**Kick-off: carton labelling conveyor machine**

Small packing firms label flat-folded cartons by hand and can't keep up. They need a stand-alone machine that takes a stack, puts one self-adhesive label on the top face of each carton, and collects the cartons again. One operator runs it for a shift a day, changes sizes several times, and has ordinary hand tools. The room is dry but full of paper dust. We plan 40 machines a year.

**Work**
- 3,000 cartons an hour.
- Cartons 80 to 250 mm long, 80 to 300 mm wide and 0.6 to 2 mm thick.
- The input stack is up to 400 mm high and 5 kg. The output holds 100 cartons of 1.2 mm.
- Labels are 25 to 90 mm wide and up to 100 mm long. They come on rolls with a 76 mm core, up to 250 mm across and 5 kg.
- The label lands within 2 mm of its set place along the carton. Its place across the carton adjusts over at least 100 mm.

**Site**
- The machine stays within 2.6 m by 1.3 m, and under 2.0 m high, at every setting.
- The carrying surface is 700 to 900 mm above the floor.
- Mass is under 180 kg, so that a pallet truck and two people can place it.
- Supply is one 230 V, 50 Hz socket, with a draw under 1 kW.
- One stop button within the operator's reach cuts power to every drive.

**Making it**
We build packaging machinery. We have our own machining, fabrication and assembly, and regular suppliers for castings, forgings, mouldings, pressings, extrusions, printed parts, springs, gears, grinding, heat treatment, coatings and electronics.

Please come back with a layout, the loads that size it, and an honest list of what remains to be proved.

# The design

## What 1.2 seconds per carton demands

3,000 an hour leaves 1.2 s per carton. At 30 m/min a carton moves 600 mm in that time, so a 250 mm carton still has a clear gap behind it. Nothing needs to stop for the label.

The loads are small: 49 N of stack, 49 N of label roll, and about 16 g for a carton of 120 × 200 mm. Light cartons are the difficulty, because they slip, lift and feed in pairs.

## Four choices that fix the layout

| Question | Chosen | Alternative | Why it loses |
|---|---|---|---|
| Separate the cartons | Rubber wheel under a gate | Suction arm | 300 mm in 0.4 s needs 4 × 0.3 / 0.4² = 7.5 m/s², and two more driven axes |
| Hold them flat | Two plain belts, suction between them | One wide perforated belt | No gap for the wheel; a feeder ahead of the belt adds at least 250 mm of length |
| Apply the label | Peel it onto the moving carton | Stamp it down | In 0.1 s of contact the carton moves 50 mm |
| Carry the label head | Column behind the belts | Portal over them | Its front leg stands where the operator loads rolls and threads the web |

Two 174 mm belts run 16 mm apart. The gap takes the feed wheel, a stack ledge and the suction strip, all on the centre line. The belts' top is at 777 mm.

## One carton through the gate

The 80 mm wheel stands 4 mm above the belts. The gate's edge is 4 mm downstream of the crown and 1.4 mm above it, so the throat is √(4² + 41.4²) − 40 = 1.6 mm. That passes one 1.2 mm carton and stops two. The gate moves from 1.4 mm lower to 20 mm higher.

A 30° wedge lifts the stack's tail and urges the bottom carton forward. It is clamped on the centre line, so it stays in line with the wheel at every guide width.

If the whole stack bore on the wheel at a friction of 1, it would ask 49 × 0.04 = 2.0 N m, before any squeeze at the gate. The geared stepper gives 4.3 N m. At 100 rpm the wheel runs at 25 m/min, slower than the belts, which therefore pull the cartons apart.

## Belts that track and hold

The motor gives 180 W / 141 rad/s = 1.27 N m. Through the 10:1 worm at about 75% efficiency that is 9.5 N m at 135 rpm, or 35 m/min. Even 100 N on the belts, with a friction of 0.3 on both faces, asks only 60 N × 0.041 m = 2.5 N m.

Each roller has a crown for each belt. The tail axle is drawn along slots to tension them.

Forty-four cups lie 0.7 mm below the belts' face, so the carton bears on the belts alone. The 2.5 mm nozzles throttle the uncovered cups. I expect about 2 N on a 120 mm carton, over ten times its weight; this is to be tested. A filter keeps paper dust out of the blower.

## Pulling the web, not the roll

A stepper drives a 40 mm rubber roller, which pulls the liner round the peel edge. At 240 rpm it moves 30 m/min, which caps the belt speed while labelling.

I estimate 17 N of web tension and 4 N of felt drag. If the edges treble that, the roller needs 63 × 0.02 = 1.3 N m. The slipping rewind adds 0.4 × 24/18 = 0.5 N m. The motor gives 2.25 N m, which leaves about 0.45 to start the web, rotor and rollers at each label; what that start takes is still to be worked out.

A full roll can't start and stop with each label, so a sprung dancer lies between. Its swing shortens the path from 120 + 174 to 73 + 91 mm and releases about 130 mm of web, more than one label. Its tail tightens a band brake on the reel: 28 N over 200° at a friction of 0.4 gives 28 × (4.0 − 1) × 0.028 = 2.4 N m.

The reel's axle is held at one end. A 90 mm wide roll puts 49 × 65 = 3,200 N mm on its 12 mm journal, about 20 MPa. The M6 screw in its end must clamp with about 1.7 kN to keep that joint shut, and somewhat more for the reel's own parts; tightened to 8 N m it gives 8 / (0.2 × 0.006) = 6.7 kN.

The peel plate is bevelled to a 0.6 mm land, with a polished 0.25 mm nose and a PTFE coat. It stands 4 mm above the belts. A foam roller presses the label down and turns at belt speed.

## Setting the head by hand

The column is a 60 × 4 mm tube, held at its foot and at the conveyor rail. The cross arm is a 50 × 4 mm tube. With a head of about 27 kg at the web's centre and full reach, the arm carries 265 N × 290 mm = 77 N m. On a section modulus of 6,160 mm³ that is 12.5 MPa. The arm's slot lies at mid-height, where it costs little in bending. The head's weight also twists the arm: at my estimate of 58 N m, the bronze block in that slot takes 58,000 / 21.5 = 2.7 kN on about 17 × 4 mm, or 40 MPa. The slot also opens the tube to torsion: 3 × 58,000 / (128 × 4²) = 85 MPa of shear, against about 118 at yield. Its twist and the peaks at the slot's corners must be worked out before release, and may ask for a thicker tube. The column bends under 265 N × 355 mm = 94 N m across the belts and about 77 N m along them, together about 15 MPa with its slot taken off.

Both slides use Tr16 × 4 screws. Their lead angle is 5.2°, below the 8.5° friction angle at 0.15, so they hold themselves. Lifting about 32 kg of head and arm takes about 0.5 N m at the 140 mm handwheel, and sleeve friction may double it. A lever and a knob lock the slides. A second knob tilts the head 15° each way, and a screw locks it. At 58 N m the knob's screw carries 58 / 0.03 = 1.9 kN, so it turns stiffly; whether the head needs a helping hand is to be tested.

## Making forty a year

| Pieces | Material | Process and what it asks |
|---|---|---|
| Base, posts, deck beams | 6063-T6 profile | Sawn and drilled in jigs; straight cuts, screws in the slots |
| Side rails, head plate, side guides | 6061-T6 | Laser-cut, then drilled or bored; flat outlines |
| Belt housing | 6061-T6 | Milled all over to 33 mm thick; belt rooms open to the rear |
| Bed, chute | Stainless 304 | Laser-cut; the chute and tray are one folded blank |
| Roller tubes; shafts | S235; mainly C45 and 304 | Turned; stepped bearing seats |
| Column, cross arm | Stainless 304 tube | Bored, slotted, ground |
| Cross clamp | A356 | Sand-cast with 1.5° draft, then bored; a solid block would weigh 7 kg |
| Belt guard, controller face | PA12 | Powder printed; no mould to make |
| Feed tyre; gate strip | Natural rubber; phenolic laminate | Cut from tube; sawn |
| Roller caps, nip cam | Acetal | Turned, milled |

Belts, bearings, motors, gearboxes, lead screws, blower, inverter, sensors and switchgear are bought.

## Leads that follow the moving parts

The head's two leads hang in a loop between rings on the controller shelf and the cross clamp. The photocell's lead runs inside its tubular rod, so only a short loop at the cell lies open above the belts. Mains and signals pass through rings behind the rear rail. The two stop buttons are in series, and act through a safety relay and a contactor.

## Assembly and service

1. Bolt up the stand.
2. Build the conveyor on its rear rail, slide the endless belts on, and close it with the front rail.
3. Add the drive, vacuum, photocell, magazine and tray, then the column and arm.
4. Build the head on a bench and hang it on the arm.
5. Fit the controller and terminal box; wire, test the earth, thread the web.

The head's motor, belts and covers come off to the rear while the head stays on its arm.

## Verdict against the brief

| Target | Verdict |
|---|---|
| 3,000 an hour | Met by speed: 250 mm at 25 m/min takes 0.6 s. Clean feeding to be tested, and so are refills, which stop the machine once the magazine has its guard: 5 kg of 250 × 300 × 2 mm cartons, at about 83 g each, is 60 cartons, which feed in 36 s and leave 36 s of their 72 for the refill |
| Carton length 80–250 mm | Met in the magazine, 60–300, but not yet in the tray: for cartons under 177 mm wide its nearest rods stand 1,127 − 6.5 − 989 = 131.5 mm from the wall, so 80 mm long ones can lie askew, and it needs slots closer in. The tray's end rods open to 254 mm, and stand close enough together to stop an 80 mm wide carton. Cartons wider than 147 mm would meet the middle rods beyond 131 mm of length; for these, the middle rods move to a second pair of side slots. A hundred cartons of 250 × 300 × 1.2 mm, at about 50 g each, and 25 N of tray and rods put 49 × 0.125 + 25 × 0.14 = 9.6 N m on the tray's fold. Its section modulus is 374 × 3² / 6 = 561 mm³, so that is 17 MPa, against about 205 at yield |
| Width; thickness | Met: guides open 59 to 420 mm; throat adjusts from 0.2 mm to over 20. Sensing a 0.6 mm carton with a photocell rated for a 0.5 mm step is to be tested |
| Input stack 400 mm, 5 kg | Met: guides reach 490 mm above the wheel; feeding under full weight to be tested |
| Output 100 cartons | Met: 153 mm below the chute's knee holds 127. Neat stacking to be tested |
| Labels and rolls | Met: webs 20–100 mm wide, 275 mm flange; the dancer's 130 mm covers a 100 mm label |
| Within 2 mm along the carton | To be tested |
| 100 mm across | Met: 135 mm |
| 2.6 × 1.3 × 2.0 m | Met: 2.36 × 1.16 × 1.75, with the photocell drawn out and the head raised |
| Surface 700–900 mm | Met: 777 |
| Under 180 kg | 151 estimated, without the missing guards; to be weighed. From the front, a pallet truck's usual 85 mm forks pass 5 mm under the base rails |
| 230 V, under 1 kW | Met by rating: 850 W. The blower's 250 W and about 180 / 0.6 = 300 W into the conveyor motor leave 300 W for the rest; draw to be measured |
| Stop button | Met: the contactor cuts all three drives and the blower. One button is 1.06 m along from the magazine, beyond an arm's length while loading, so a second one, in series with it, is on the front rail 0.33 m from the magazine. No drive has a brake; run-down to be tested |
| Several size changes a day | Met with hand tools: lift and cross travel have handwheels, but guides, gate, ledge, tray rods, gap sensor, tilt lock and reel collar need hexagon keys |
| A shift a day in paper dust | Tyre wear and filter interval to be tested. The controller's 4 mm vents are open to the dust: they need filter mats, and its cooling a sum with them |
| 40 a year | Suits these processes; not costed |

These weak spots remain, and all stay open:

- The column stands behind the rear feet. If the machine tipped over those, I estimate that a rearward push of about 140 N at 1.5 m would lift the front feet, which puts its weight of 1,480 N about 142 mm in front of the rear ones. The outrigger therefore has a levelling foot under its rear end, 234 mm farther back, which is wound down last until it just bears. The line from it to the infeed's rear foot crosses the machine's middle 172 mm behind the rear feet. With the weight taken as midway along the machine, the push that lifts the front feet is then 1,480 × (142 + 172) / 1,500 = 310 N. The weight's true place must settle the outrigger's length before release.
- A 50 mm label's centre reaches only 5 mm past the centre line towards the operator, and a 25 mm label's stops 7.5 mm short of it. For a label nearer the front edge, the cartons go in turned round. If the buyer, who is still to be asked, can't do that, the arm needs more travel.
- A full tray lasts about 2.5 minutes at full rate, or 1.5 with 2 mm cartons. Whether one operator can keep up is a question for the buyer; a deeper tray would help.
- Changing a conveyor belt means taking off the front rail, unless belts with a joint that opens are chosen.
- The feed wheel, the pressure roller and the liner's nip roller remain reachable, and need a risk assessment. All three must get guards that keep fingers out of their nips, the wheel's round the whole magazine, since the stack lies on it. Any guard that opens without a tool, as that one must for refilling, needs a switch in the stop circuit.

Guarding is therefore missed: the model that follows has none of these guards yet, and all hold up its release. Still to be worked out are a door for the magazine that clears the guides at every setting, and covers for the pressure roller and the liner's nip that follow the head's tilt and leave room to thread the web.

design.py (build123d, millimetres) builds the pieces and their assembly, and ends with product, the parts list, where each made piece names the folder of its shop programs. Part 1 of 7:

FILE: design.py
"""Top labeller for flat cartons: vacuum belt conveyor, magazine, label head on a column, controller and catch tray."""

import contextlib
import functools
import math

from build123d import *


# ---------------------------------------------------------------- threads and fits
PITCH = {3: 0.5, 4: 0.7, 5: 0.8, 6: 1, 8: 1.25, 10: 1.5, 12: 1.75, 16: 1.5}  # ISO 261 coarse, and M16 x 1.5 for cable glands
CLEAR = {3: 3.4, 4: 4.5, 5: 5.5, 6: 6.6, 8: 9, 10: 11}  # ISO 273 medium
SUNK = {3: 6.72, 4: 8.96, 5: 11.2, 6: 13.44, 8: 17.92}  # ISO 10642 heads
PRESS, HUB_PRESS, SLIDE, LEAD_IN, SEAT_GRIP = 0.05, 0.04, 0.08, 0.5, 0.01
EDGE_BREAK = 0.3  # on cut edges that a hand meets: small pieces are tumbled, large plates chamfered, bent sheets and sawn ends brushed
B6801, B6001, B6004 = (12, 21, 5, 14.9), (12, 28, 8, 17.1), (20, 42, 12, 27)  # bore, outside, width, inner ring
KEY_W, KEY_SEAT, KEY_SHORT, KEY_LONG = 5, 3, 14, 30  # DIN 6885 A
KEYWAY_W, KEYWAY_TOP = KEY_W + 0.02, 9.3  # in a hub on a 14 mm shaft, from the axis
BUSH_D, PIVOT_L = 14, 20  # flanged bushes 10 x 14 x 20 on shoulder screws

# ---------------------------------------------------------------- stand
CELL, GROOVE_W, GROOVE_LIP, GROOVE_DEEP, PORT_D, KEY_HOLE = 45, 10.2, 4.5, 13.5, 8.5, 7  # 45 x 90 profile, slot 10
PORTS = (-CELL / 2, CELL / 2)
BASE_L, BASE_W, BASE_Z, CAP_T = 1174, 480, 90, 3
BASE_TOP, BASE_Y, CROSS_L = BASE_Z + 2 * CELL, (BASE_W - CELL) / 2, BASE_W - 2 * CELL
POST_X, POST_L, UPPER_Z, POST_BOLTS_Z = 487.5, 365, 255, (290, 510)  # the lapped posts are bolted at one belt height and do not slide in use
FOOT_X, FOOT_PLATE_L, FOOT_PLATE_T, FOOT_BOLT_DX = 548, 100, 10, 35
FOOT_PLATE_X = (BASE_L - FOOT_PLATE_L) / 2
OUTRIGGER_L, BEAM_L = 250, 416
OUTRIGGER_PLATE_Y = BASE_W / 2 + OUTRIGGER_L - FOOT_PLATE_L / 2
OUTRIGGER_FOOT_Y = OUTRIGGER_PLATE_Y + FOOT_X - FOOT_PLATE_X
BEAMS_X = (-POST_X - CELL / 2, POST_X - CELL / 2)

# ---------------------------------------------------------------- conveyor
RAIL_X0, RAIL_X1, RAIL_Z, RAIL_H, RAIL_T, RAIL_OUT = -1090, 910, 675, 100, 12, 205
RAIL_IN, RAIL_MID, DECK_Z = RAIL_OUT - RAIL_T, RAIL_OUT - RAIL_T / 2, RAIL_Z + RAIL_H
ROLLER_D, ROLLER_BORE, ROLLER_L, DRIVE_X, TAIL_X = 80, 68, 378, 845, -1025
ROLLER_Z = DECK_Z - ROLLER_D / 2
HUB_D, HUB_L, SHAFT_D, HUB_SEAT, JOURNAL_D, STUB_D = 70, 20, 25, 24, 20, 14
BELT_W, BELT_T, BELT_GAP = 174, 2.2, 16
CROWN, CROWN_L, RELIEF = 0.4, 90, 1.5  # each lane of a roller is crowned, so that its belt tracks by itself, and relieved beside it for the fillers
BELT_Z = DECK_Z + BELT_T
TAIL_SLOT, SENSOR_SLOT, SENSOR_SLOT_Z = (-1045, -907), (-50, 252), 727
FLANGE_BOLTS, FLANGE_T, FLANGE_H, WASHER_T, THICK_WASHER_T = 71, 8, 22, 1.6, 3  # UFL004
SPACERS_X, SPACER_Z, SPACER_D = (-873, -299, 385, 740), 718, 25
BEARERS_X, BEARER_W, BEARER_H, BEARER_BOLT_DX = (-640, -248, 772), 30, 20, 9
BED_X, BED_T, BED_W = (-996, 820), 4, 384
STRINGER_X, STRINGER_H, STRINGER_Y, TUBE_WALL = (-653, 790), 25, 150, 2
SADDLE_L, SADDLE_T, SADDLE_TIP, SADDLE_BOLT_DX, SADDLES_Y = 194, 8, 14, 85, (-STRINGER_Y, -30, 30, STRINGER_Y)  # carry the bed under the magazine
SUCTION_W, SUCTION_BOLT_Y, SUCTION_HOLE, NOZZLE_D, SUCTION_HOLES_X = 50, 20, 6, 2.5, range(-625, 451, 25)  # the nozzles throttle the cups that lie open
STRIP_W, STRIP_T, CUP_L, CUP_W = 13, 1.5, 21, 9  # a row of suction cups 0.7 under the belts' face, so that the carton bears on the belts alone: about 2 N on a carton 120 long
FILLER_W, FILLER_T, FILLER_L, FILLER_PAST = 8, 1.5, 75, 5  # close the gaps beside the belts to past the crown of each roller
STRINGER_Z = DECK_Z - BED_T - STRINGER_H
BEARER_Z = STRINGER_Z - BEARER_H / 2
BED_BOLTS_Y = (-STRINGER_Y, -SUCTION_BOLT_Y, SUCTION_BOLT_Y, STRINGER_Y)
PIPE_X, PIPE_D, PIPE_Z, HOSE_D, HOSE_BORE, CLIP_W = -25, 25, 718, 31, 24, 9
FILTER_X, FILTER_Y, PORT_Z, FILTER_BOLT_DX = 100, -160, 615, 18
FILTER_PLATE_X, FILTER_PLATE_BACK, FILTER_PLATE_T, FILTER_LIP_W, FILTER_LIP_H, FILTER_BOLTS_X = (20, 200), -125, 3, 58, 40, (156, 188)
BLOWER_X, BLOWER_Y, BLOWER_PLATE_W, BLOWER_PLATE_T, BLOWER_BOLT_R, BLOWER_BOLT_DX, BLOWER_PORT_DX = 330, 105, 160, 4, 55, 65, 25
RINGS_X, RING_Z, RING_REACH, RING_TAP, STAY_RING_TURN, SHELF_RING_TURN, RAIL_EARTH_AT = (-450, -150, 270, 400), 690, 17, 11.5, 135, 160, (10, 712)
STOP_X, STOP_Z, STOP_BOLTS = 385, 724, ((-20, -27), (20, 27))
LOADING_STOP_X, STOP_CABLE_DX = -345, 66  # the stop by the magazine is turned a quarter, so that its two cables leave along the rail
EYE_X, EYE_POST_W, EYE_POST_T, EYE_POST_Z, EYE_ROD_Z, EYE_ROD_D, EYE_ROD_Y = 160, 25, 20, (650, 835), 812, 10, 58
EYE_TIE_D, EYE_TIES_Z, EYE_LOOP_W, EYE_LOOP_Z = 4, (665, 828), 32, 570  # the cable is tied to the post's foot, and hangs in a loop outside the rail
EYE_CLAMP_X, EYE_CLAMP_S, EYE_CELL_DX, EYE_NUT_L, EYE_NUT_T, EYE_NUT_PIN = (-20, 10), 20, 12, 40, 8, 12
EYE_ROD_BORE, EYE_ROD_START, EYE_LEAD_D = 6, -RAIL_OUT - EYE_POST_T, 4
TAIL_GUARD_END, TAIL_GUARD_TOP, TAIL_GUARD_T, TAIL_GUARD_BOLTS_X = -850, 770, 2, (-1070, -865)  # covers the nip under the tail roller
INVERTER_AT, INVERTER_SIZE, INVERTER_FOOT, INVERTER_BOLTS, INVERTER_GLAND_Y, INVERTER_GLAND_DZ = (620, 708), (187, 100, 70), (12, 6), (175, 40), 27, 18  # in free air behind the rear rail

# ---------------------------------------------------------------- conveyor drive
TOOTH = 5  # HTD 5M
MAIN_TEETH, MAIN_BELT_TEETH, MAIN_BELT_W, MAIN_PULLEY_W, MAIN_PULLEY_Y = 36, 107, 15, 20, 229
MAIN_CENTRES = (MAIN_BELT_TEETH - MAIN_TEETH) * TOOTH / 2
GEAR_X, GEAR_Y, GEAR_W, GEAR_HUB_W, GEAR_CENTRES, GEAR_FLANGE, GEAR_PILOT, GEAR_BOLT_R, GEAR_RATIO = 830, 85, 56, 63, 30, 55, 55, 32.5, 10  # worm reducer size 30
GEAR_Z = ROLLER_Z - math.sqrt(MAIN_CENTRES**2 - (DRIVE_X - GEAR_X) ** 2)
MOTOR_D, MOTOR_L = 122, 235  # IEC 63 with an encoder under the cowl
SPOOL_D, SPOOL_BORE, SPOOL_L = 80, 34, RAIL_OUT - GEAR_Y - GEAR_W / 2
HANGER_T, HANGER_TOP, HANGER_BOLTS_X, HANGER_BOLT_Z = 8, 704, (790, 837, 884), 689
GUARD_R, GUARD_WALL, GUARD_Y, GUARD_BOLTS = 38, 3, (214, 260), ((835, 616), (839, 660))

# ---------------------------------------------------------------- magazine
BRIDGE_X, BRIDGE_Z, BRIDGE_L, BRIDGE_H, BRIDGE_T = -672, 893, 510, 70, 20
BRIDGE_SLOT, BRIDGE_SLOT_W, BRIDGE_ROD_Y, BRIDGE_ROD_D, BRIDGE_ROD_Z = (36, 216), 6.6, 228, 12, (672, 934)
BLOCK_W, BLOCK_T, BLOCK_H, BLOCK_BOLTS, BLOCK_SET_Z = 45, 35, 96, ((-14, 20), (14, 82)), 45
GUIDE_Y, GUIDE_W, GUIDE_T, GUIDE_Z, GUIDE_NOTCH, GUIDE_BOLTS = 106, 50, 12, (BELT_Z + 0.5, 1272), 2, (-38, -20)
BACK_X, BACK_W, BACK_T, BACK_BOLT_DY, BACK_TRAVEL = -816, 40, 8, 10, (-180, 60)  # for cartons 60 to 300 long
BACK_Z, BACK_ARM_W, BACK_ARM_T, BACK_ARM_R, BACK_ARM_END, BACK_ARM_TAPS, BACK_ARM_SLOT, BACK_RAIL_X, BACK_RAIL_T = 870, 30, 6, 12, -878, (-868, -850), (-10, 80), (-1060, -690), 10
FEED_PROUD, GATE_GAP = 4, 1.4  # the feed wheel's crown over the belts, and the gate's edge over the crown: a throat of 1.6
STACK_Z = BELT_Z + FEED_PROUD
GATE_W, GATE_BAR_T, GATE_T, GATE_GROOVE, GATE_BAR_Z, GATE_Z, GATE_BOLT_Z, GATE_LIFT, GATE_SCREWS_Z = 45, 8, 6, 3, (858, 1196), (STACK_Z + GATE_GAP, 1260), 878, (-GATE_GAP, 20), (960, 1160)
GATE_X = BRIDGE_X - BRIDGE_T / 2 + GATE_GROOVE
GATE_FACE_X = GATE_X - GATE_BAR_T - GATE_T
FEED_X, FEED_D, FEED_TYRE_T, FEED_GLUE, FEED_W, FEED_HUB_D = GATE_FACE_X - 4, 80, 2, 0.05, 12, 28  # meters cartons out of the stack, and is the anvil of the gate
FEED_Z, FEED_WINDOW_L, FEED_WINDOW_W = STACK_Z - FEED_D / 2, 58, 16
FEED_FACE_Y, FEED_PLATE_T, FEED_BOLT_DZ, FEED_SHAFT_L, FEED_KEY_Z, FEED_GLAND_AT = 18, 10, 5, 36, 23, (-715, 725)
FEED_MOTOR_S, FEED_MOTOR_L, FEED_GEAR_D, FEED_GEAR_L, FEED_PILOT, FEED_BOLT_R = 56.4, 106, 56, 55, 32, 23  # NEMA 23 on a planetary gearbox
BLANK_L, BLANK_W, BLANK_T, BLANK_FED, CARTON_X, CARTON_RUN = 120, 2 * GUIDE_Y - GUIDE_T - 0.3, 1.2, 140, -450, 1236
LEDGE_X, LEDGE_Z, LEDGE_LIFT, LEDGE_SLOPE = GATE_FACE_X - 0.5 - BLANK_L, DECK_Z + FILLER_T, 3, 30  # a wedge on the bed lifts the stack's tail and urges the bottom blank forward
LEDGE_W, LEDGE_H, LEDGE_UNDER, LEDGE_FOOT_X, LEDGE_FOOT_W, LEDGE_FOOT_H = 60, 11, 3, (-16, 19), 12, 4  # x from where the tail lies
LEDGE_PIN_X, LEDGE_PIN_D, LEDGE_BOLT_X, LEDGE_NUT_X, LEDGE_NUT_T = 4, 4, 13, (-2, 19), 6

# ---------------------------------------------------------------- chute and tray
CHUTE_TOP, CHUTE_LIP_X, CHUTE_SLOPE, CHUTE_T, CHUTE_R = (902, 758), 884, 47, 3, 3
CHUTE_WALL_X, TRAY_Z, TRAY_END, TRAY_NOTCH_X, TRAY_NOTCH_W, TRAY_CORNER = 989, 512, 1266, 1020, 30, 8
CHUTE_HALF = RAIL_IN - CHUTE_T - CHUTE_R
EAR_S, EAR_CORNERS, EAR_BOLTS = (6, 52), ((52, 40), (30, 40), (6, 16)), ((16, 17), (34, 32))  # down the slope, and square to it
TRAY_SLOTS = (((1082, 95), (1082, 172)), ((1127, 27), (1127, 80)), ((1155, 30), (1250, 30)), ((1200, 95), (1200, 172)))  # the last pair takes the middle rods when cartons are long and wide
TRAY_RODS, TRAY_ROD_D, TRAY_ROD_L = ((1082, -160), (1127, -27), (1162, -30), (1082, 120), (1127, 78), (1183, 30)), 13, 170

# ---------------------------------------------------------------- column and cross arm
COLUMN_X, COLUMN_Y, COLUMN_D, COLUMN_WALL, COLUMN_TOP = 195, 350, 60, 4, 1215
FOOT_D, FOOT_T, FOOT_PLUG, COLUMN_BOLT_R = 100, 10, 35, 40
COLUMN_Z, COLUMN_SEAT = BASE_TOP + FOOT_T, 53
STAY_W, STAY_T, STAY_BOLT_DX, COLLAR_R, COLLAR_LUG, COLLAR_LUG_W, COLLAR_BOLT, SLIT = 80, 15, 28, 48, 64, 30, 54, 4
ARM_X, ARM_Z, ARM_D, ARM_SEAT, ARM_Y = 125, 970, 50, 43, (224, 465)
SLEEVE_D, SLEEVE_Z, ARM_SLEEVE_D, ARM_SLEEVE_Y = 80, (895, 1040), 70, (285, 390)
LUG_D, LUG_DX, LUG_Z, LUG_Y = 24, 43, 1022, (328, 392)
LIFT, TRAVERSE, TILT = (-42, 60), (-80, 55), 15  # the lowest lift brings the peel edge down to the carton at the flattest tilt
ARM_LOCK_Y, ARM_LOCK_L = 378, 16  # a knob under the sleeve locks the cross arm
LIFT_PIN_Z, ARM_PIN_Y, PIN_D, PIN_FACE_LIFT, PIN_FACE_ARM = 925, 335, 10, 37, 42
PIN_BOSS_D, PIN_BOSS_DX, PIN_BOSS_Y, SHOE_L, SHOE_W, SHOE_T, SHOE_R = 34, 27.5, (-34, 6), 28, 16, 6.5, 5.5  # keeps the cross arm from turning
SCREW_D, SCREW_LEAD, NUT_D, NUT_L, NUT_FLAT = 16, 4, 40, 34, 17  # Tr16 x 4
END_FLANGE, END_PLUG, END_WEB_D = 8, 16, 23  # bearing caps of the tubes
WHEEL_L, LIFT_WHEEL_D, ARM_WHEEL_D, WHEEL_HANDLE_TURN = 30, 140, 100, 155
SPIGOT_D, SPIGOT_FLANGE, SPIGOT_PLUG, RETAINER_D, RETAINER_T = 30, 8, 28, 38, 5
TILT_PIN_D, TILT_PIN_R, TILT_SCREW_R, TILT_SCREW_L, TILT_BALL_R, TILT_WINDOW_DEEP = 12, (-8, 37), 30, 35, 3, 29  # the tilt knob pushes on a radial pin

# ---------------------------------------------------------------- label head: u down the arm, w square to the web, f toward the operator
HEAD_SLOPE, HEAD_Y, TILT_AXIS, PLATE_T = 55, 120, (374, 3), 15
PLATE_OUTLINE = ((50, 0, 12), (400, 0, 6), (412, -26, 10), (114, -163, 40), (32, -198, 30), (-112, -184, 26), (-116, -132, 20), (-75, -123, 20), (-14, -42, 14), (-67, 1, 40), (-224, 206, 34), (-160, 262, 34))
ROLL_D, ROLL_BORE, AXLE_D, AXLE_L, ROLL_GAP, ROLL_CAP_L = 28, 18, 15, 183, 4, 9
UPPER_IDLER, ARM_IDLER, LINER_IDLER, REEL = (-57, 49), (0, -14), (30, -173), (-166, 207)
DRUM_D, CORE_D, FLANGE_F, REEL_FLANGE_D, REEL_FLANGE_T, REEL_HOLE_D, REEL_HOLE_R, REEL_TURN, REEL_BOLT_R = 56, 76, 16, 275, 3, 86, 88, 38, 33
CORE_SEAT_D, CORE_SEAT_L, CORE_RING_T, DRUM_F, REEL_BOLT_TURN, PLUNGER_TURN = 75.7, 14, 5, 2, 30, 60  # for rolls 20 to 100 wide on 76 mm cores
STAR_R, STAR_TURN, REEL_COLLAR_D, REEL_COLLAR_L, REEL_COLLAR_BOLT_R, LABEL_ROLL_D = 120, 240, 62, 22, 23, 116
WEB_F, WEB_W, WEB_T, WEB_COLLAR_T, LABEL_PITCH = 20, 50, 0.2, 6, 80
DANCER_PIVOT, DANCER_L, DANCER_TURN, DANCER_SWING, DANCER_W, DANCER_T, DANCER_F, DANCER_TAIL = (-91, 109), 125, 230, 40, 16, 8, 4, 35
DANCER_STOP_R, DANCER_STOP_D, SPRING_POST, DANCER_SPRING_D, DANCER_WIRE, DANCER_COILS, DANCER_FREE = 45, 6, (-2, 43.5), 14, 1.9, 24, 57
SPRING_LUG, POST_REACH, POST_W, POST_H, EYE_REACH = 9, 15, 12, 14, 8
BAND_W, BAND_T, BAND_WRAP, BAND_BITE, BAND_END, ANCHOR_S, ANCHOR_BAND_S, ANCHOR_BOLT_S = 10, 1.5, 200, 0.1, 50, (36, 60), 42, 53  # the reel's brake; S along its fixed end
BAND_SPRING_D, BAND_WIRE, BAND_COILS, BAND_FREE, BAND_SPRING_L = 13, 1.5, 17, 47, 61  # 28 N and 2.4 N m with the dancer out, 4 N with it in
BRAKE_ROD, BRAKE_ROD_D, BRAKE_ROD_L, BRAKE_W, BRAKE_H, BRAKE_L = (-15, 24), 10, 155, 18, (-18, 12), 34
LEAF_W, LEAF_T, LEAF_R, LEAF_END, LEAF_TOP, LEAF_BOLTS, LEAF_FREE, FELT_L, FELT_T = 30, 0.5, 2, 90, -5, ((-11, -8), (-11, 8)), 10, 18, 3  # from the brake rod; presses with 6 N
LEAF_EDGE_R = 0.2
CAPSTAN, CAPSTAN_D, CAPSTAN_CORE, NIP_TURN, NIP_BITE = (122, -42), 40, 24, -32, 0.2
NIP_F, NIP_ARMS_F, NIP_ARM_L, NIP_ARM_TURN, NIP_ARM_T, NIP_ARM_R, NIP_LEG_L, NIP_LEG_W, NIP_LEG_TURN = (19, 164), (4, 174.5), 32, 42, 8, 11, 33, 16, 136  # the nip roller swings on two sprung arms
NIP_SHAFT_D, NIP_JOURNAL_D, NIP_JOURNAL_L, NIP_OPEN = 12, 10, 11, 6.5
CAM_AT, CAM_R, CAM_THROW, CAM_NOSE_R, CAM_T, CAM_GAP, CAM_HANDLE_F, CAM_HANDLE, CAM_SWING = (168, -33), 9, 12, 5, 19.6, 0.8, 170, (8, 58), (-66, 45)  # opens the nip by 3 and stays open past centre
HEAD_BELT_W, HEAD_PULLEY_W, MOTOR_TEETH, REWIND_TEETH = 9, 12.5, 24, 18
CAPSTAN_BELT_TEETH, CAPSTAN_CENTRES, CAPSTAN_BELT_TURN, CAPSTAN_BELT_F = 68, 110, 50, -24.7
REWIND_BELT_TEETH, REWIND_CENTRES, REWIND_BELT_TURN, REWIND_BELT_F = 77, 139.92, 192, -37.2
HOUSING_T, HOUSING_DEEP, HOUSING_SHALLOW, REWIND_HUB_L = 33, 27, 18, 14.3
MOTOR_ROOM_R, SLACK_ROOM_R, CAPSTAN_ROOM_R, REWIND_ROOM_R = 28, 24, 32, 21  # the belts lie in rooms that open to the rear
HOUSING_OUTLINE = ((42, 0, 8), (380, 0, 4), (380, -34, 8), (114, -162, 40), (40, -184, 40), (-110, -182, 24), (-113, -133, 18), (-74, -124, 20), (-14, -56, 30))
HOUSING_POCKET = ((165, -12, 11), (232, -12, 11), (232, -84, 11), (165, -116, 11))
HOUSING_BOLTS, HOUSING_DOWELS = ((58, -30), (150, -118), (0, -176), (290, -50)), ((-15, -100), (345, -38))
STEPPER_S, STEPPER_L, STEPPER_BOLTS, STEPPER_PILOT, STEPPER_SHAFT, STEPPER_FLANGE = 86, 80, 69.6, 73, 14, 9  # NEMA 34
MOTOR_PLATE_T, MOTOR_PLATE_BOLTS, MOTOR_SLOT_W, MOTOR_SLOT, MOTOR_SLOT_TURN = 8, ((58, -12), (-30, 70), (-64, 36)), 9, (-3, 18), -59  # shifted along and across its slots to tension both belts
COVER_T, CAPSTAN_COVER_BOLTS, REWIND_COVER_BOLTS = 2, ((87, -20), (156, -65)), ((-45, -108), (-30, -175))
CAPSTAN_COVER = ((54, -79, 3), (99, -79, 6), (99, -116, 2), (106, -116, 4), (163, -68, 8), (163, -22, 20), (140, -4, 20), (84, -4, 8), (45, -64, 4))  # 3 clear of the motor plate
REWIND_COVER = ((4, -167, 2), (4, -128, 3), (-15, -115, 10), (-23, -101, 3), (-51, -101, 8), (-73, -126, 20), (-111, -135, 17), (-108, -180, 22), (-22, -181, 6), (-10, -169, 6))
LEAD_CLIPS, LEAD_CLIP_TURN, GAP_CLIP_S, STEPPER_LEAD_D, GAP_LEAD_D = ((265, -76), (190, -112)), 116, 40, 7, 4  # P-clips for the head's two leads
MANDREL_D, MANDREL_F, REWIND_D, CLUTCH_D, CLUTCH_L, CLUTCH_T, REWIND_CAP_D, REWIND_CAP_L = 36, (12, 180), 16, 26, 20, 2, 33, 13
CLUTCH_SPRING_D, CLUTCH_WIRE, CLUTCH_COILS, CLUTCH_FREE, REWIND_FLAT, REWIND_BUSH = 22, 2, 3, 24, 7, (20, 16)
CLASP_WIRE, CLASP_F, CLASP_R, CLASP_FREE, CLASP_GROOVE_W, CLASP_GROOVE_DEEP = 3, (18, 200), 6, 4, 4, 1  # catches the liner, and frees the waste roll when it is drawn out
BAR_U, BLACK_BAR_H, BLACK_BAR_T, SIDE_BAR_T, SIDE_BAR_H, SIDE_BAR_R = (90, 380), 20, 18, 25, 22, 4
BAR_W, CROSS_T, TABLE_U, TABLE_T, CROSSBAR_U, TABLE_BOLTS_U, CROSSBAR_BOLTS_U, ROD_KEY_HOLE = -11, 16, (55, 135), 18, (325, 365), (98, 112), (332, 358), 5
SPAN = AXLE_L - 2 * BLACK_BAR_T
GUIDE_ROD_D, GUIDE_ROD_U, GUIDE_ROD_INSET = 10, (121, 486), 24
PEEL_BLOCK_U, PEEL_BLOCK_R, PEEL_LOCK_U, PEEL_U, PEEL_T, PEEL_BEVEL, PEEL_LAND, PEEL_BOLT_U, PEEL_BOLTS_F = (462, 508), 5, 478, (490, 602), 3, 10, 0.6, 497, (35, 75, 115)
PEEL_EDGE_R = 0.25  # the liner turns round this polished nose
CHEEK_T, CHEEK_W, CHEEK_KNEE_U, CHEEK_BOLTS_U, GRIP_PIN, PRESS_PIVOT, PRESS_ARM_L, PRESS_ARM_TURN, PRESS_ARM_T = 8, 15, (491, 520), (468, 500), (516, 0), (556, 20), 81, 41, 8
PRESS_PIN_R, PRESS_PIN_D, PRESS_STOP_HOLE, PRESS_DROP, GRIP_PIN_D = 21, 6, 15, 12.5, 10  # the pin takes the spring, and its hole in the cheek gives the stops; the roller rides on the belt midway between them
PRESS_WIRE, PRESS_COIL_R, PRESS_COILS, PRESS_PITCH, PRESS_FREE, PRESS_LEGS = 1.6, 8.5, 3, 1.7, 55, (48, 23)  # with its weight the roller presses with 7 N
FOAM_D, FOAM_F, FOAM_BORE, FOAM_CORE_D, FOAM_SHAFT_D, FOAM_COLLAR = 68, (22, 118), 23, 24, 10, (20, 8)
FORK_U, FORK_F, FORK_ROD, FORK_ROD_D, FORK_ROD_U, FORK_POST_U = 378, 105, (20, 130), 6, (310, 492), 480
FORK_BOLT_W, FORK_BOLTS_F, FORK_TRAVEL, FORK_HOLDER_U, FORK_HOLDER_F = 8, (-18, -6), (-10, 41), (-18, -8), (66, 152)  # for webs 20 to 100 wide
BRACKET_OUTLINE, BRACKET_T, BRACKET_PAD_T = ((230, -31, 3), (406, -31, 3), (406, 42, 3), (345, 42, 20), (230, 3, 3)), 40, 8
BRACKET_BOLTS, BRACKET_SINK, TILT_LOCK_W, BRACKET_SEAM, BRACKET_SEAM_W = ((245, -14), (315, -14)), (15, 5), -22, (286, 20), 2
BRACKET_TAPS_U, BRACKET_TAPS_F = 398, (8, 32)

# ---------------------------------------------------------------- controller: from the middle of its face, x to the right, y to the rear
CASE_AT, CASE_W, CASE_H, CASE_R, CASE_L, CASE_T, CASE_LEAN, STRIPE = (453, 184, 1212), 306, 160, 52, 393, 1.5, 20, 14
SIDE_T, SIDE_H, SIDE_Y, SHELL_BOLTS_Y, SHELL_BOLT_Z, FACE_T, BACK_PANEL_T = 8, 44, 22, (60, 205, 350), 15, 4, 3
SIDE_X = CASE_W / 2 - CASE_T - SIDE_T / 2
PANEL_AT, PANEL_S, PANEL_CUT, PANEL_BOLT = (-78, 5), 104, 82, 46
BUTTONS_AT, BUTTON_HOLE, SPEED_AT, SPEED_HOLE, SEAM_X = ((7, 45), (58, -25)), 22.3, (117, -25), 10.3, -14
SHELF_T, SHELF_X, SHELF_Y, SHELF_BOLTS = 15, (328, 518), (242, 402), ((-2, 72), (-70, 152), (56, 152), (56, 205))
CHASSIS_W, CHASSIS_Y, CHASSIS_T, CHASSIS_LIFT = 244, (52, 384), 4, 8
CHASSIS_Z = -CASE_H / 2 + CASE_T + CHASSIS_LIFT
BOARD_AT, BOARD_L, BOARD_W, BOARD_T, BOARD_BOLTS, STANDOFF_H = (-66, 100), 100, 80, 1.6, (91, 71), 10
LOGIC_SUPPLY, MOTOR_SUPPLY, DRIVER = ((62, 100), (99, 82, 30)), ((-38, 211), (159, 97, 30)), ((88, 204), (34, 118, 75))  # centre and size
MODULE_BOLT_INSET, DIN_Y, DIN_L, DIN_BOLT_X = 15, 324, 230, 105  # 25 is free for wiring at both ends of breaker and relay
GLANDS_AT, GLAND_HOLE, VENTS_X, VENT_Z = ((-95, 50), (-67, 50), (-39, 50), (-11, 50), (17, 50)), 16.2, range(-96, 97, 12), (-55, -10)
SHELL_EARTHS, BACK_EARTH_AT = {-1: (88, 20), 1: (85, 290)}, (80, 48)
BOX_Y, BOX_Z, BOX_SIZE, BOX_WALL, BOX_BOLT_DY, INLET_AT = 440, 140, (80, 200, 130), 2, 20, (36, 106)
BOX_RAIL_Y, BOX_RAIL_L, BOX_RAIL_BOLT_X, TERMINALS_SIZE, TERMINALS_X = 135, 72, 25, (34, 68, 54), 18  # mains on the inlet's side, 24 V on the other
BOARD_PLUGS = {"supply": (30, -32), "buttons": (2, -32), "panel": (-27, -32), "gap sensor": (-30, 32), "field": (-2, 32), "driver": (27, 32)}

# ---------------------------------------------------------------- units as sold
SLOT_NUT_THREAD = 6  # thread diameter
SLOT_NUT_L = 22  # length along the groove
SLOT_NUT_W = 15  # width under the lips
SLOT_NUT_B = 7.5  # thickness under the lips
SLOT_NUT_EDGE = 5  # height of the upright sides, above the bevels
SLOT_NUT_NECK = 9.7  # width of the rib that stands in the opening
SLOT_NUT_RIB = 1.8  # height of that rib
SLOT_NUT_END = 8  # from the thread's axis to the near end
SLOT_NUT_BALL = 4  # diameter of the sprung ball
SLOT_NUT_OUT = 1.5  # the ball stands out, pressed in by the groove's floor
LEVELLING_FOOT_M = 12  # thread diameter, M
LEVELLING_FOOT_PITCH = 1.75  # thread pitch
LEVELLING_FOOT_STUD = 100  # length of thread above the hexagon
LEVELLING_FOOT_D = 80  # base diameter
LEVELLING_FOOT_H = 28  # height from the floor to the hexagon's top
LEVELLING_FOOT_RIM = 5.2  # height of the base's rim
LEVELLING_FOOT_AF = 17  # hexagon for the spanner, across flats
LEVELLING_FOOT_HEX = 7  # height of the hexagon
LEVELLING_FOOT_BALL = 16  # ball diameter
LEVELLING_FOOT_PAD = 0  # thickness of the rubber pad under the base, 0 for none
EMERGENCY_STOP_STATION_A = 68  # box, square
EMERGENCY_STOP_STATION_H = 53  # box height, without the button
EMERGENCY_STOP_STATION_BASE_H = 27  # height of the grey base
EMERGENCY_STOP_STATION_WALL = 2.5  # wall thickness
EMERGENCY_STOP_STATION_FIX_X = 40  # fixing holes apart, across
EMERGENCY_STOP_STATION_FIX_Y = 54  # fixing holes apart, top to bottom
EMERGENCY_STOP_STATION_FIX = 4.5  # fixing hole
EMERGENCY_STOP_STATION_ENTRY = 20.4  # cable entry hole, top and bottom
EMERGENCY_STOP_STATION_COLLAR = 29.5  # collar diameter
EMERGENCY_STOP_STATION_COLLAR_H = 11  # collar height
EMERGENCY_STOP_STATION_HEAD = 40  # mushroom head diameter
EMERGENCY_STOP_STATION_HEAD_H = 19  # head height
EMERGENCY_STOP_STATION_RISE = 39  # head's top above the lid
EMERGENCY_STOP_STATION_TRAVEL = 5  # travel to the latch
EMERGENCY_STOP_STATION_GUARD = 0  # guard ring height, 0 for none
IEC_INLET_SWITCH_W = 31  # overall width
IEC_INLET_SWITCH_H = 51.5  # overall height
IEC_INLET_SWITCH_CORE = 31  # width of the flange without its screw lugs
IEC_INLET_SWITCH_T = 3  # flange thickness
IEC_INLET_SWITCH_CUT_W = 27.5  # cut-out width
IEC_INLET_SWITCH_CUT_H = 47.5  # cut-out height
IEC_INLET_SWITCH_CUT_R = 2  # largest corner radius of the cut-out
IEC_INLET_SWITCH_SCREWS = []  # screws from the middle, along x; none if it snaps in
IEC_INLET_SWITCH_SCREW = 3.4  # screw hole, countersunk for M3
IEC_INLET_SWITCH_CLIPS = [-1, 1]  # sides with a snap, -1 and 1; none if it is screwed
IEC_INLET_SWITCH_PANEL = 2  # panel thickness (snap-in: exact, screwed: the most)
IEC_INLET_SWITCH_INLET_Y = -13.5  # middle of the inlet from the middle of the cut-out
IEC_INLET_SWITCH_FUSE_Y = [0.3]  # middle of the fuse drawer; none without a fuse
IEC_INLET_SWITCH_SWITCH_Y = 14  # middle of the switch
IEC_INLET_SWITCH_TILT = 9  # the rocker's tilt to either side
IEC_INLET_SWITCH_BEHIND = 24  # depth of the body behind the panel's outside
IEC_INLET_SWITCH_TAB = 4.8  # tab width, 0.8 thick
IEC_INLET_SWITCH_TAB_L = 8  # tab length


# ---------------------------------------------------------------- helpers
X, Y, Z, NX, NY, NZ = (1, 0, 0), (0, 1, 0), (0, 0, 1), (-1, 0, 0), (0, -1, 0), (0, 0, -1)
UP, DOWN = (Align.CENTER, Align.CENTER, Align.MIN), (Align.CENTER, Align.CENTER, Align.MAX)
BOTH = (-1, 1)
_holes = []


def at(origin, z=Z, x=None):
    """A place with its z axis along z."""
    return Location(Plane(origin, x_dir=x or (Y if abs(z[0]) > 0.99 else X), z_dir=z))


def polar(centre, radius, degrees):
    return centre[0] + radius * math.cos(math.radians(degrees)), centre[1] + radius * math.sin(math.radians(degrees))


def heading(a, b):
    return math.degrees(math.atan2(b[1] - a[1], b[0] - a[0]))


def ring_of(radius, count, start=0, z=0):
    return [(*polar((0, 0), radius, start + 360 * k / count), z) for k in range(count)]


def square_of(side, centre=(0, 0)):
    return [(centre[0] + a * side / 2, centre[1] + b * side / 2) for a in BOTH for b in BOTH]


def on(spots, z):
    return [(x, y, z) for x, y in spots]


def length(span):
    return span[1] - span[0]


def middle(span):
    return (span[0] + span[1]) / 2


def piece(make):
    """Builds a piece once, and keeps the table of its holes with it."""

    @functools.cache
    @functools.wraps(make)
    def once(*sizes):
        _holes.clear()
        part = make(*sizes)
        part.holes = list(_holes)
        return part

    return once


def drill(spots, into, d, depth, thru=True, sink=0, kind="drill"):
    """Holes from spots on a face; sink is the diameter of a 90 degree countersink."""
    with Locations(*[at(spot, tuple(-Vector(into))) for spot in spots]):
        Cylinder(d / 2, depth, align=DOWN, mode=Mode.SUBTRACT)
        if sink:
            Cone(d / 2, sink / 2, (sink - d) / 2, align=DOWN, mode=Mode.SUBTRACT)
    _holes.extend(dict(at=tuple(spot), along=tuple(into), d=d, depth=depth, thru=thru, sink=sink, kind=kind) for spot in spots)


def clear(spots, into, m, depth, sunk=False):
    drill(spots, into, CLEAR[m], depth, sink=SUNK[m] if sunk else 0)


def ream(spots, into, d, depth, thru=True):
    drill(spots, into, d, depth, thru, kind="ream")


def seat(spots, into, d, depth, thru=False):
    """A bored seat with a flat floor."""
    drill(spots, into, d, depth, thru, kind="seat")


def tap(spots, into, m, depth, thru=False):
    """Tapped holes; a blind one is drilled two pitches deeper than its thread."""
    drill(spots, into, m, depth, thru, kind="tap")
    if not thru:
        with Locations(*[at(spot, tuple(-Vector(into))) for spot in spots]):
            Cylinder((m - PITCH[m]) / 2, depth + 2 * PITCH[m], align=DOWN, mode=Mode.SUBTRACT)


def break_ends(bar, axis):
    """Chamfers the rims of a bar's two sawn ends."""
    ends = bar.faces().filter_by(axis).sort_by(axis)
    chamfer([edge for end in (ends[0], ends[-1]) for edge in end.outer_wire().edges()], EDGE_BREAK)


def break_edges(sheet, thickness, radius=EDGE_BREAK):
    """Rounds both edges of each cut face of a sheet, as the brush leaves them."""
    across = lambda edge: edge.geom_type == GeomType.LINE and edge.length < 1.1 * thickness
    cut_faces = [face for face in sheet.faces() if any(map(across, face.edges()))]
    fillet([edge for face in cut_faces for edge in face.edges() if not across(edge)], radius)


def rounded(*corners):
    """A face through corners (x, y) or (x, y, radius)."""
    with BuildSketch() as sketch:
        with BuildLine():
            Polyline([corner[:2] for corner in corners], close=True)
        make_face()
        for x, y, *radius in corners:
            if radius:
                fillet(sketch.vertices().sort_by_distance((x, y, 0))[0], radius[0])
    return sketch.sketch


def oblong(xs, ys, radius):
    return rounded((xs[0], ys[0], radius), (xs[1], ys[0], radius), (xs[1], ys[1], radius), (xs[0], ys[1], radius))


def wrapped(wheels, closed):
    """The edges of a band round wheels (centre, radius); a negative radius is passed clockwise."""
    pairs = list(zip(wheels, wheels[1:] + wheels[:1] if closed else wheels[1:]))
    ways = [heading(a, b) - math.degrees(math.asin((s - r) / math.dist(a, b))) for (a, r), (b, s) in pairs]
    edges = []
    for k, ((a, r), (b, s)) in enumerate(pairs):
        if k or closed:
            sweep = (ways[k] - ways[k - 1]) % 360 if r > 0 else -((ways[k - 1] - ways[k]) % 360)
            edges.append(Edge.make_three_point_arc(*[polar(a, r, ways[k - 1] + sweep * share - 90) for share in (0, 0.5, 1)]))
        edges.append(Edge.make_line(polar(a, r, ways[k] - 90), polar(b, s, ways[k] - 90)))
    return edges


def hull(*wheels):
    """A face round circles that are listed anticlockwise."""
    return Face(Wire(wrapped(list(wheels), True)))


def slot(a, b, width):
    return hull((a, width / 2), (b, width / 2))


def ribbon(wheels, thickness):
    """The section of a strip that runs over wheels; radii are those of its left side."""
    left, right = wrapped(wheels, False), wrapped([(centre, r + thickness) for centre, r in wheels], False)
    return Face(Wire([*left, *right, Edge.make_line(left[0] @ 0, right[0] @ 0), Edge.make_line(left[-1] @ 1, right[-1] @ 1)]))


def turned(*points):
    """A half section through (radius, z), ready to revolve."""
    return Face(Wire.make_polygon([(r, 0, z) for r, z in points]))


def steps(*spans, lead=LEAD_IN):
    """(radius, z) along a stepped outside of spans (diameter, from, to), with a chamfer on every outer edge."""
    points = []
    for k, (d, z0, z1) in enumerate(spans):
        before, after = spans[k - 1][0] if k else 0, spans[k + 1][0] if k + 1 < len(spans) else 0
        points += [(d / 2 - lead, z0), (d / 2, z0 + lead)] if d - before > 2.5 * lead else [(d / 2, z0)]
        points += [(d / 2, z1 - lead), (d / 2 - lead, z1)] if d - after > 2.5 * lead else [(d / 2, z1)]
    return points


def stepped(outside, bores=(), lead=LEAD_IN):
    """The half section of a turned piece from its outside and its bores, both as spans (diameter, from, to)."""
    inside = [(d / 2, z) for d, z0, z1 in bores for z in (z0, z1)] or [(0, outside[0][1]), (0, outside[-1][2])]
    for end, way in ((0, 1), (-1, -1)):
        r, z = inside[end]
        if r:
            mouth = [(r + lead, z), (r, z + way * lead)][::way]
            inside = mouth + inside[1:] if way > 0 else inside[:-1] + mouth
    return turned(*steps(*outside, lead=lead), *inside[::-1])


def block(xs, ys, zs, mode=Mode.ADD):
    with Locations((middle(xs), middle(ys), middle(zs))):
        Box(length(xs), length(ys), length(zs), mode=mode)


def barrel(origin, way, d, long, mode=Mode.ADD):
    with Locations(at(origin, way)):
        Cylinder(d / 2, long, align=UP, mode=mode)


def span(size, centre=0):
    return centre - size / 2, centre + size / 2


def keyseat(z, long):
    """A seat for a parallel key in the +x side of a 14 mm shaft end."""
    extrude(Plane.YZ.offset(STUB_D / 2 - KEY_SEAT) * slot((0, z - (long - KEY_W) / 2), (0, z + (long - KEY_W) / 2), KEY_W), KEY_W, dir=X, mode=Mode.SUBTRACT)


STEPPER = polar(CAPSTAN, -CAPSTAN_CENTRES, CAPSTAN_BELT_TURN)
REWIND = polar(STEPPER, REWIND_CENTRES, REWIND_BELT_TURN)
NIP = polar(CAPSTAN, (CAPSTAN_D + ROLL_D) / 2 - NIP_BITE, NIP_TURN)
DANCER = polar(DANCER_PIVOT, DANCER_L, DANCER_TURN)
DANCER_STOP_LEAD = math.degrees(math.asin((DANCER_W + DANCER_STOP_D) / 2 / DANCER_STOP_R))
DANCER_STOPS = [polar(DANCER_PIVOT, DANCER_STOP_R, DANCER_TURN + turn) for turn in (DANCER_SWING + DANCER_STOP_LEAD, -DANCER_STOP_LEAD)]
DANCER_HOOK = polar(DANCER_PIVOT, -DANCER_TAIL, DANCER_TURN)
SPRING_TURN = heading(SPRING_POST, DANCER_HOOK)
SPRING_F = DANCER_F + DANCER_T / 2
DANCER_SPRING_L = round(math.dist(DANCER_HOOK, SPRING_POST) - SPRING_LUG - POST_REACH - 2 * EYE_REACH, 1)
BAND_R, BAND_HOOK = DRUM_D / 2 - BAND_BITE, polar(DANCER_HOOK, SPRING_LUG + EYE_REACH, SPRING_TURN)
BAND_LEAVES = heading(REEL, BAND_HOOK) + math.degrees(math.acos((BAND_R + BAND_T / 2) / math.dist(REEL, BAND_HOOK)))
BAND_TAIL = math.dist(polar(REEL, BAND_R + BAND_T / 2, BAND_LEAVES), BAND_HOOK) - BAND_SPRING_L
ANCHOR_BOLT = polar(polar(REEL, BAND_R - POST_W / 2, BAND_LEAVES + BAND_WRAP), ANCHOR_BOLT_S, BAND_LEAVES + BAND_WRAP + 90)
NIP_PIVOT = polar(NIP, -NIP_ARM_L, NIP_ARM_TURN)
NIP_POST = polar(polar(NIP_PIVOT, NIP_LEG_L, NIP_LEG_TURN), NIP_LEG_W / 2 + 2 * EYE_REACH + DANCER_SPRING_L + POST_REACH, NIP_LEG_TURN + 90)
PLUMB = HEAD_SLOPE - 90
ROD_LOCK = (middle(CROSSBAR_U), BAR_W)
MOTOR_SLACK = polar(STEPPER, -MOTOR_SLOT[1], MOTOR_SLOT_TURN)
PRESS_SWING = 4 * math.degrees(math.asin((PRESS_STOP_HOLE - PRESS_PIN_D) / 4 / PRESS_PIN_R))
PRESS_RANGE = (-PRESS_DROP, round(PRESS_SWING - PRESS_DROP, 1))
FOAM_AXIS = polar(PRESS_PIVOT, PRESS_ARM_L, PRESS_ARM_TURN)
CHUTE = Plane((CHUTE_TOP[0], 0, CHUTE_TOP[1]), x_dir=(math.cos(math.radians(CHUTE_SLOPE)), 0, -math.sin(math.radians(CHUTE_SLOPE))), z_dir=Y)  # x down the slope, y into the sheet
EAR_SPOTS = [CHUTE.from_local_coords((s, n, 0)) for s, n in EAR_BOLTS]
FACE = Plane((0, 0, 0), x_dir=X, z_dir=(0, -math.cos(math.radians(CASE_LEAN)), math.sin(math.radians(CASE_LEAN))))


# ================================================================ stand
def profile_section():
    """Outline and hollows of the 45 x 90 profile, as corner points."""
    groove = [(-GROOVE_W / 2, 0), (-GROOVE_W / 2, GROOVE_LIP), (-10, GROOVE_LIP), (-10, 10), (-6.5, GROOVE_DEEP)]
    groove += [(-s, deep) for s, deep in groove[::-1]]
    half = [(s, deep - CELL) for s, deep in groove] + [(CELL / 2 - 1.5, -CELL), (CELL / 2, 1.5 - CELL)]
    half += [(CELL / 2 - deep, port + s) for port in PORTS for s, deep in groove] + [(CELL / 2, CELL - 1.5), (CELL / 2 - 1.5, CELL)]
    core = [(20, -10), (20, 10), (11.5, 10), (7, 14.5), (-7, 14.5), (-11.5, 10)]
    corners = [[(a * x, b * y) for x, y in ((12.5, 35), (20, 35), (20, 42.5), (12.5, 42.5))] for a in BOTH for b in BOTH]
    return half + [(-x, -y) for x, y in half], [core + [(-x, -y) for x, y in core], *corners]


def profile(long, tapped_ends=()):
    """A length of profile along z, with M10 threads in the two ports at the ends named."""
    outline, hollows = profile_section()
    extrude(Face(Wire.make_polygon(outline), [Wire.make_polygon(hollow) for hollow in hollows]), long, dir=Z)
    for port in PORTS:
        barrel((0, port, 0), Z, PORT_D, long, Mode.SUBTRACT)
    for z in tapped_ends:
        tap([(0, port, z) for port in PORTS], NZ if z else Z, 10, 24)


@piece
def make_base_rail():
    with BuildPart() as rail:
        profile(BASE_L)
        key_holes = [(CELL / 2, port, BASE_L / 2 + x) for x in (-POST_X, COLUMN_X, POST_X) for port in PORTS] + [(CELL / 2, CELL / 2, BASE_L / 2 + x) for x in PORTS]
        drill(key_holes, NX, KEY_HOLE, CELL)  # for the key of the screws in the far slot
        drill([(0, -CELL, BASE_L / 2 + side * FOOT_X) for side in BOTH], Y, 13, CELL)  # room for the feet's studs
    return rail.part


@piece
def make_cross_member():
    with BuildPart() as member:
        profile(CROSS_L, (0, CROSS_L))
        break_ends(member, Axis.Z)
        drill([(0, CELL, CROSS_L / 2 + port) for port in PORTS], NY, KEY_HOLE, CELL)  # for the key of the post's screws
        drill([(0, -CELL, CROSS_L / 2 + port) for port in PORTS], Y, KEY_HOLE, CELL)
    return member.part


@piece
def make_outrigger():
    with BuildPart() as outrigger:
        profile(OUTRIGGER_L, (0,))
        drill([(0, -CELL, OUTRIGGER_FOOT_Y - BASE_W / 2)], Y, 13, CELL)  # room for its foot's stud
    return outrigger.part


@piece
def make_lower_post():
    with BuildPart() as post:
        profile(POST_L, (0,))
        break_ends(post, Axis.Z)
        clear([(CELL / 2, port, z - BASE_TOP) for port in PORTS for z in POST_BOLTS_Z], NX, 6, CELL)
    return post.part


@piece
def make_infeed_post():
    with BuildPart() as post:
        profile(RAIL_Z - UPPER_Z)
        clear([(CELL / 2, port, RAIL_Z - CELL / 2 - UPPER_Z) for port in PORTS], NX, 6, CELL)
    return post.part


@piece
def make_discharge_post():
    with BuildPart() as post:
        profile(RAIL_Z - CELL - UPPER_Z, (RAIL_Z - CELL - UPPER_Z,))
    return post.part


@piece
def make_deck_beam():
    with BuildPart() as beam:
        profile(BEAM_L)
        clear([(CELL / 2, port, BEAM_L / 2 + side * RAIL_MID) for port in PORTS for side in BOTH], NX, 6, CELL)
        drill([(CELL / 2, y, BEAM_L / 2 + z) for y in PORTS for z in PORTS], NX, KEY_HOLE, CELL)
    return beam.part


@piece
def make_foot_plate():
    with BuildPart() as plate:
        extrude(oblong(span(FOOT_PLATE_L), span(CELL), 2), FOOT_PLATE_T, dir=Z)
        clear([(side * FOOT_BOLT_DX, 0, FOOT_PLATE_T) for side in BOTH], NZ, 6, FOOT_PLATE_T)
        tap([(FOOT_X - FOOT_PLATE_X, 0, FOOT_PLATE_T)], NZ, 12, FOOT_PLATE_T, True)
    return plate.part

# ================================================================ conveyor
def side_rail(side):
    """What both rails have. x along the machine, y up from the lower edge, z toward the operator; side -1 is the front one."""
    outer, inward = (RAIL_T, NZ) if side < 0 else (0, Z)
    face = lambda spots: [(x, z - RAIL_Z, outer) for x, z in spots]
    extrude(oblong((RAIL_X0, RAIL_X1), (0, RAIL_H), 3), RAIL_T, dir=Z)
    extrude(slot(*[(x, ROLLER_Z - RAIL_Z) for x in TAIL_SLOT], STUB_D + 0.4), RAIL_T, dir=Z, mode=Mode.SUBTRACT)
    drill(face([(DRIVE_X, ROLLER_Z)]), inward, SHAFT_D + 1, RAIL_T)
    clear([(RAIL_X0, ROLLER_Z - RAIL_Z, RAIL_T / 2)], X, 6, TAIL_SLOT[0] - RAIL_X0)  # belt tension screw
    tap(face([(DRIVE_X + way * FLANGE_BOLTS / 2, ROLLER_Z) for way in BOTH]), inward, 8, RAIL_T, True)
    clear(face([(x, SPACER_Z) for x in SPACERS_X]), inward, 8, RAIL_T, sunk=True)
    clear(face([(x + way * BEARER_BOLT_DX, BEARER_Z) for x in BEARERS_X for way in BOTH]), inward, 5, RAIL_T, sunk=True)
    tap(face([(BRIDGE_X - side * dx, BRIDGE_ROD_Z[0] + z) for dx, z in BLOCK_BOLTS]), inward, 6, RAIL_T, True)
    tap(face([(spot.X, spot.Z) for spot in EAR_SPOTS]), inward, 5, RAIL_T, True)
    tap([(x + port, 0, RAIL_T / 2) for x in BEAMS_X for port in PORTS], Y, 6, 16)
    tap([(x, 0, RAIL_T / 2) for x in (BLOWER_X - BLOWER_BOLT_DX, BLOWER_X + BLOWER_BOLT_DX, *TAIL_GUARD_BOLTS_X)], Y, 5, 12)
    return face, inward


@piece
def make_front_rail():
    with BuildPart() as rail:
        face, inward = side_rail(-1)
        extrude(slot(*[(x, SENSOR_SLOT_Z - RAIL_Z) for x in SENSOR_SLOT], 9), RAIL_T, dir=Z, mode=Mode.SUBTRACT)
        tap(face([(STOP_X + dx, STOP_Z + dz) for dx, dz in STOP_BOLTS]), inward, 4, RAIL_T, True)
        tap(face([(LOADING_STOP_X - dz, STOP_Z + dx) for dx, dz in STOP_BOLTS]), inward, 4, RAIL_T, True)
        tap([(x, 0, RAIL_T / 2) for x in FILTER_BOLTS_X], Y, 5, 12)
    return rail.part


INVERTER_SPOTS = [(a * INVERTER_BOLTS[0] / 2, b * INVERTER_BOLTS[1] / 2) for a in BOTH for b in BOTH]


@piece
def make_rear_rail():
    with BuildPart() as rail:
        face, inward = side_rail(1)
        drill(face([(PIPE_X, PIPE_Z)]), inward, PIPE_D + 1, RAIL_T)
        tap(face([(x, HANGER_BOLT_Z) for x in HANGER_BOLTS_X]), inward, 8, RAIL_T, True)
        tap([(COLUMN_X + way * STAY_BOLT_DX, 0, RAIL_T / 2) for way in BOTH], Y, 6, 18)
        for m, spots in ((16, [FEED_GLAND_AT]), (5, [(x, RING_Z) for x in RINGS_X]), (5, [(INVERTER_AT[0] + x, INVERTER_AT[1] + z) for x, z in INVERTER_SPOTS]), (4, [RAIL_EARTH_AT])):
            tap(face(spots), inward, m, RAIL_T, True)
    return rail.part


TAIL_GUARD_HALF, TAIL_GUARD_WIDE_X = RAIL_IN - 1, RAIL_X0 + 3 * TAIL_GUARD_T


@piece
def make_tail_guard():
    t, x = TAIL_GUARD_T, RAIL_X0
    section = rounded((x, TAIL_GUARD_TOP), (x - t, TAIL_GUARD_TOP), (x - t, RAIL_Z - t, 2 * t), (TAIL_GUARD_END, RAIL_Z - t), (TAIL_GUARD_END, RAIL_Z), (x, RAIL_Z, t))
    with BuildPart() as guard:
        extrude(Plane.XZ.offset(-TAIL_GUARD_HALF) * section, 2 * TAIL_GUARD_HALF, dir=NY)
        block((TAIL_GUARD_WIDE_X, TAIL_GUARD_END), span(2 * RAIL_OUT), (RAIL_Z - t, RAIL_Z))
        break_edges(guard, t)
        clear([(bolt, side * RAIL_MID, RAIL_Z) for bolt in TAIL_GUARD_BOLTS_X for side in BOTH], NZ, 5, t)
    return guard.part


@piece
def make_frame_spacer():
    with BuildPart() as spacer:
        Cylinder(SPACER_D / 2, 2 * RAIL_IN, align=UP)
        tap([(0, 0, 0)], Z, 8, 20)
        tap([(0, 0, 2 * RAIL_IN)], NZ, 8, 20)
    return spacer.part


FEED_BOLTS = [(FEED_FACE_Y - FEED_PLATE_T / 2, way * FEED_BOLT_DZ) for way in BOTH]


@piece
def make_bed_bearer():
    with BuildPart() as bearer:
        Box(BEARER_W, 2 * RAIL_IN, BEARER_H)
        for side in BOTH:
            tap([(way * BEARER_BOLT_DX, side * RAIL_IN, 0) for way in BOTH], (0, -side, 0), 5, 15)
        tap([(0, y, BEARER_H / 2) for y in BED_BOLTS_Y], NZ, 4, 13)
        clear([(BEARER_W / 2, y, z) for y, z in FEED_BOLTS], NX, 5, BEARER_W)
    return bearer.part


def box_tube(xs, wide):
    block(xs, span(wide), (0, STRINGER_H))
    block(xs, span(wide - 2 * TUBE_WALL), (TUBE_WALL, STRINGER_H - TUBE_WALL), Mode.SUBTRACT)


@piece
def make_stringer():
    with BuildPart() as stringer:
        box_tube(STRINGER_X, STRINGER_H)
        clear([(x, 0, STRINGER_H) for x in BEARERS_X], NZ, 4, STRINGER_H)
    return stringer.part


@piece
def make_suction_box():
    with BuildPart() as box:
        box_tube(STRINGER_X, SUCTION_W)
        clear([(x, side * SUCTION_BOLT_Y, STRINGER_H) for x in BEARERS_X for side in BOTH], NZ, 4, STRINGER_H)
        drill([(x, 0, STRINGER_H) for x in SUCTION_HOLES_X], NZ, SUCTION_HOLE, TUBE_WALL)
        drill([(PIPE_X, 0, 0)], Z, PIPE_D, TUBE_WALL)
    return box.part


@piece
def make_bed_saddle():
    """From the axis of the frame spacer on which it stands."""
    top, half = DECK_Z - BED_T - SPACER_Z, SADDLE_L / 2
    with BuildPart() as saddle:
        extrude(rounded((-half, top), (-half, top - SADDLE_TIP, 3), (-SPACER_D, -4, 3), (SPACER_D, -4, 3), (half, top - SADDLE_TIP, 3), (half, top)), SADDLE_T, dir=Z)
        extrude(slot((0, -0.1), (0, -SPACER_D), SPACER_D + 0.2), SADDLE_T, dir=Z, mode=Mode.SUBTRACT)
        tap([(way * SADDLE_BOLT_DX, top, SADDLE_T / 2) for way in BOTH], NY, 4, 13.5)
    return saddle.part


WINDOW_X, STRIP_END = span(FEED_WINDOW_L, FEED_X), DRIVE_X + FILLER_PAST - FILLER_L
SADDLE_SPOTS = [(SPACERS_X[0] + way * SADDLE_BOLT_DX, y) for way in BOTH for y in SADDLES_Y]


def ledge_slot():
    """The slot in which the stack ledge is set to the carton's length."""
    return slot((LEDGE_X + LEDGE_PIN_X + BACK_TRAVEL[0] + 0.25, 0), (LEDGE_X + LEDGE_BOLT_X + BACK_TRAVEL[1] - 0.25, 0), CLEAR[4])


@piece
def make_slider_bed():
    with BuildPart() as bed:
        extrude(oblong(BED_X, span(BED_W), 3), BED_T, dir=Z)
        extrude(oblong(WINDOW_X, span(FEED_WINDOW_W), 2), BED_T, dir=Z, mode=Mode.SUBTRACT)
        extrude(ledge_slot(), BED_T, dir=Z, mode=Mode.SUBTRACT)
        drill([(x, 0, BED_T) for x in SUCTION_HOLES_X], NZ, NOZZLE_D, BED_T)
        clear([(x, y, BED_T) for x in BEARERS_X for y in BED_BOLTS_Y] + on(SADDLE_SPOTS, BED_T), NZ, 4, BED_T, sunk=True)
    return bed.part


@piece
def make_nozzle_strip():
    with BuildPart() as strip:
        block((WINDOW_X[1], STRIP_END), span(STRIP_W), (0, STRIP_T))
        with Locations(*[(x, 0) for x in SUCTION_HOLES_X]):
            Box(CUP_L, CUP_W, STRIP_T, align=UP, mode=Mode.SUBTRACT)
    return strip.part
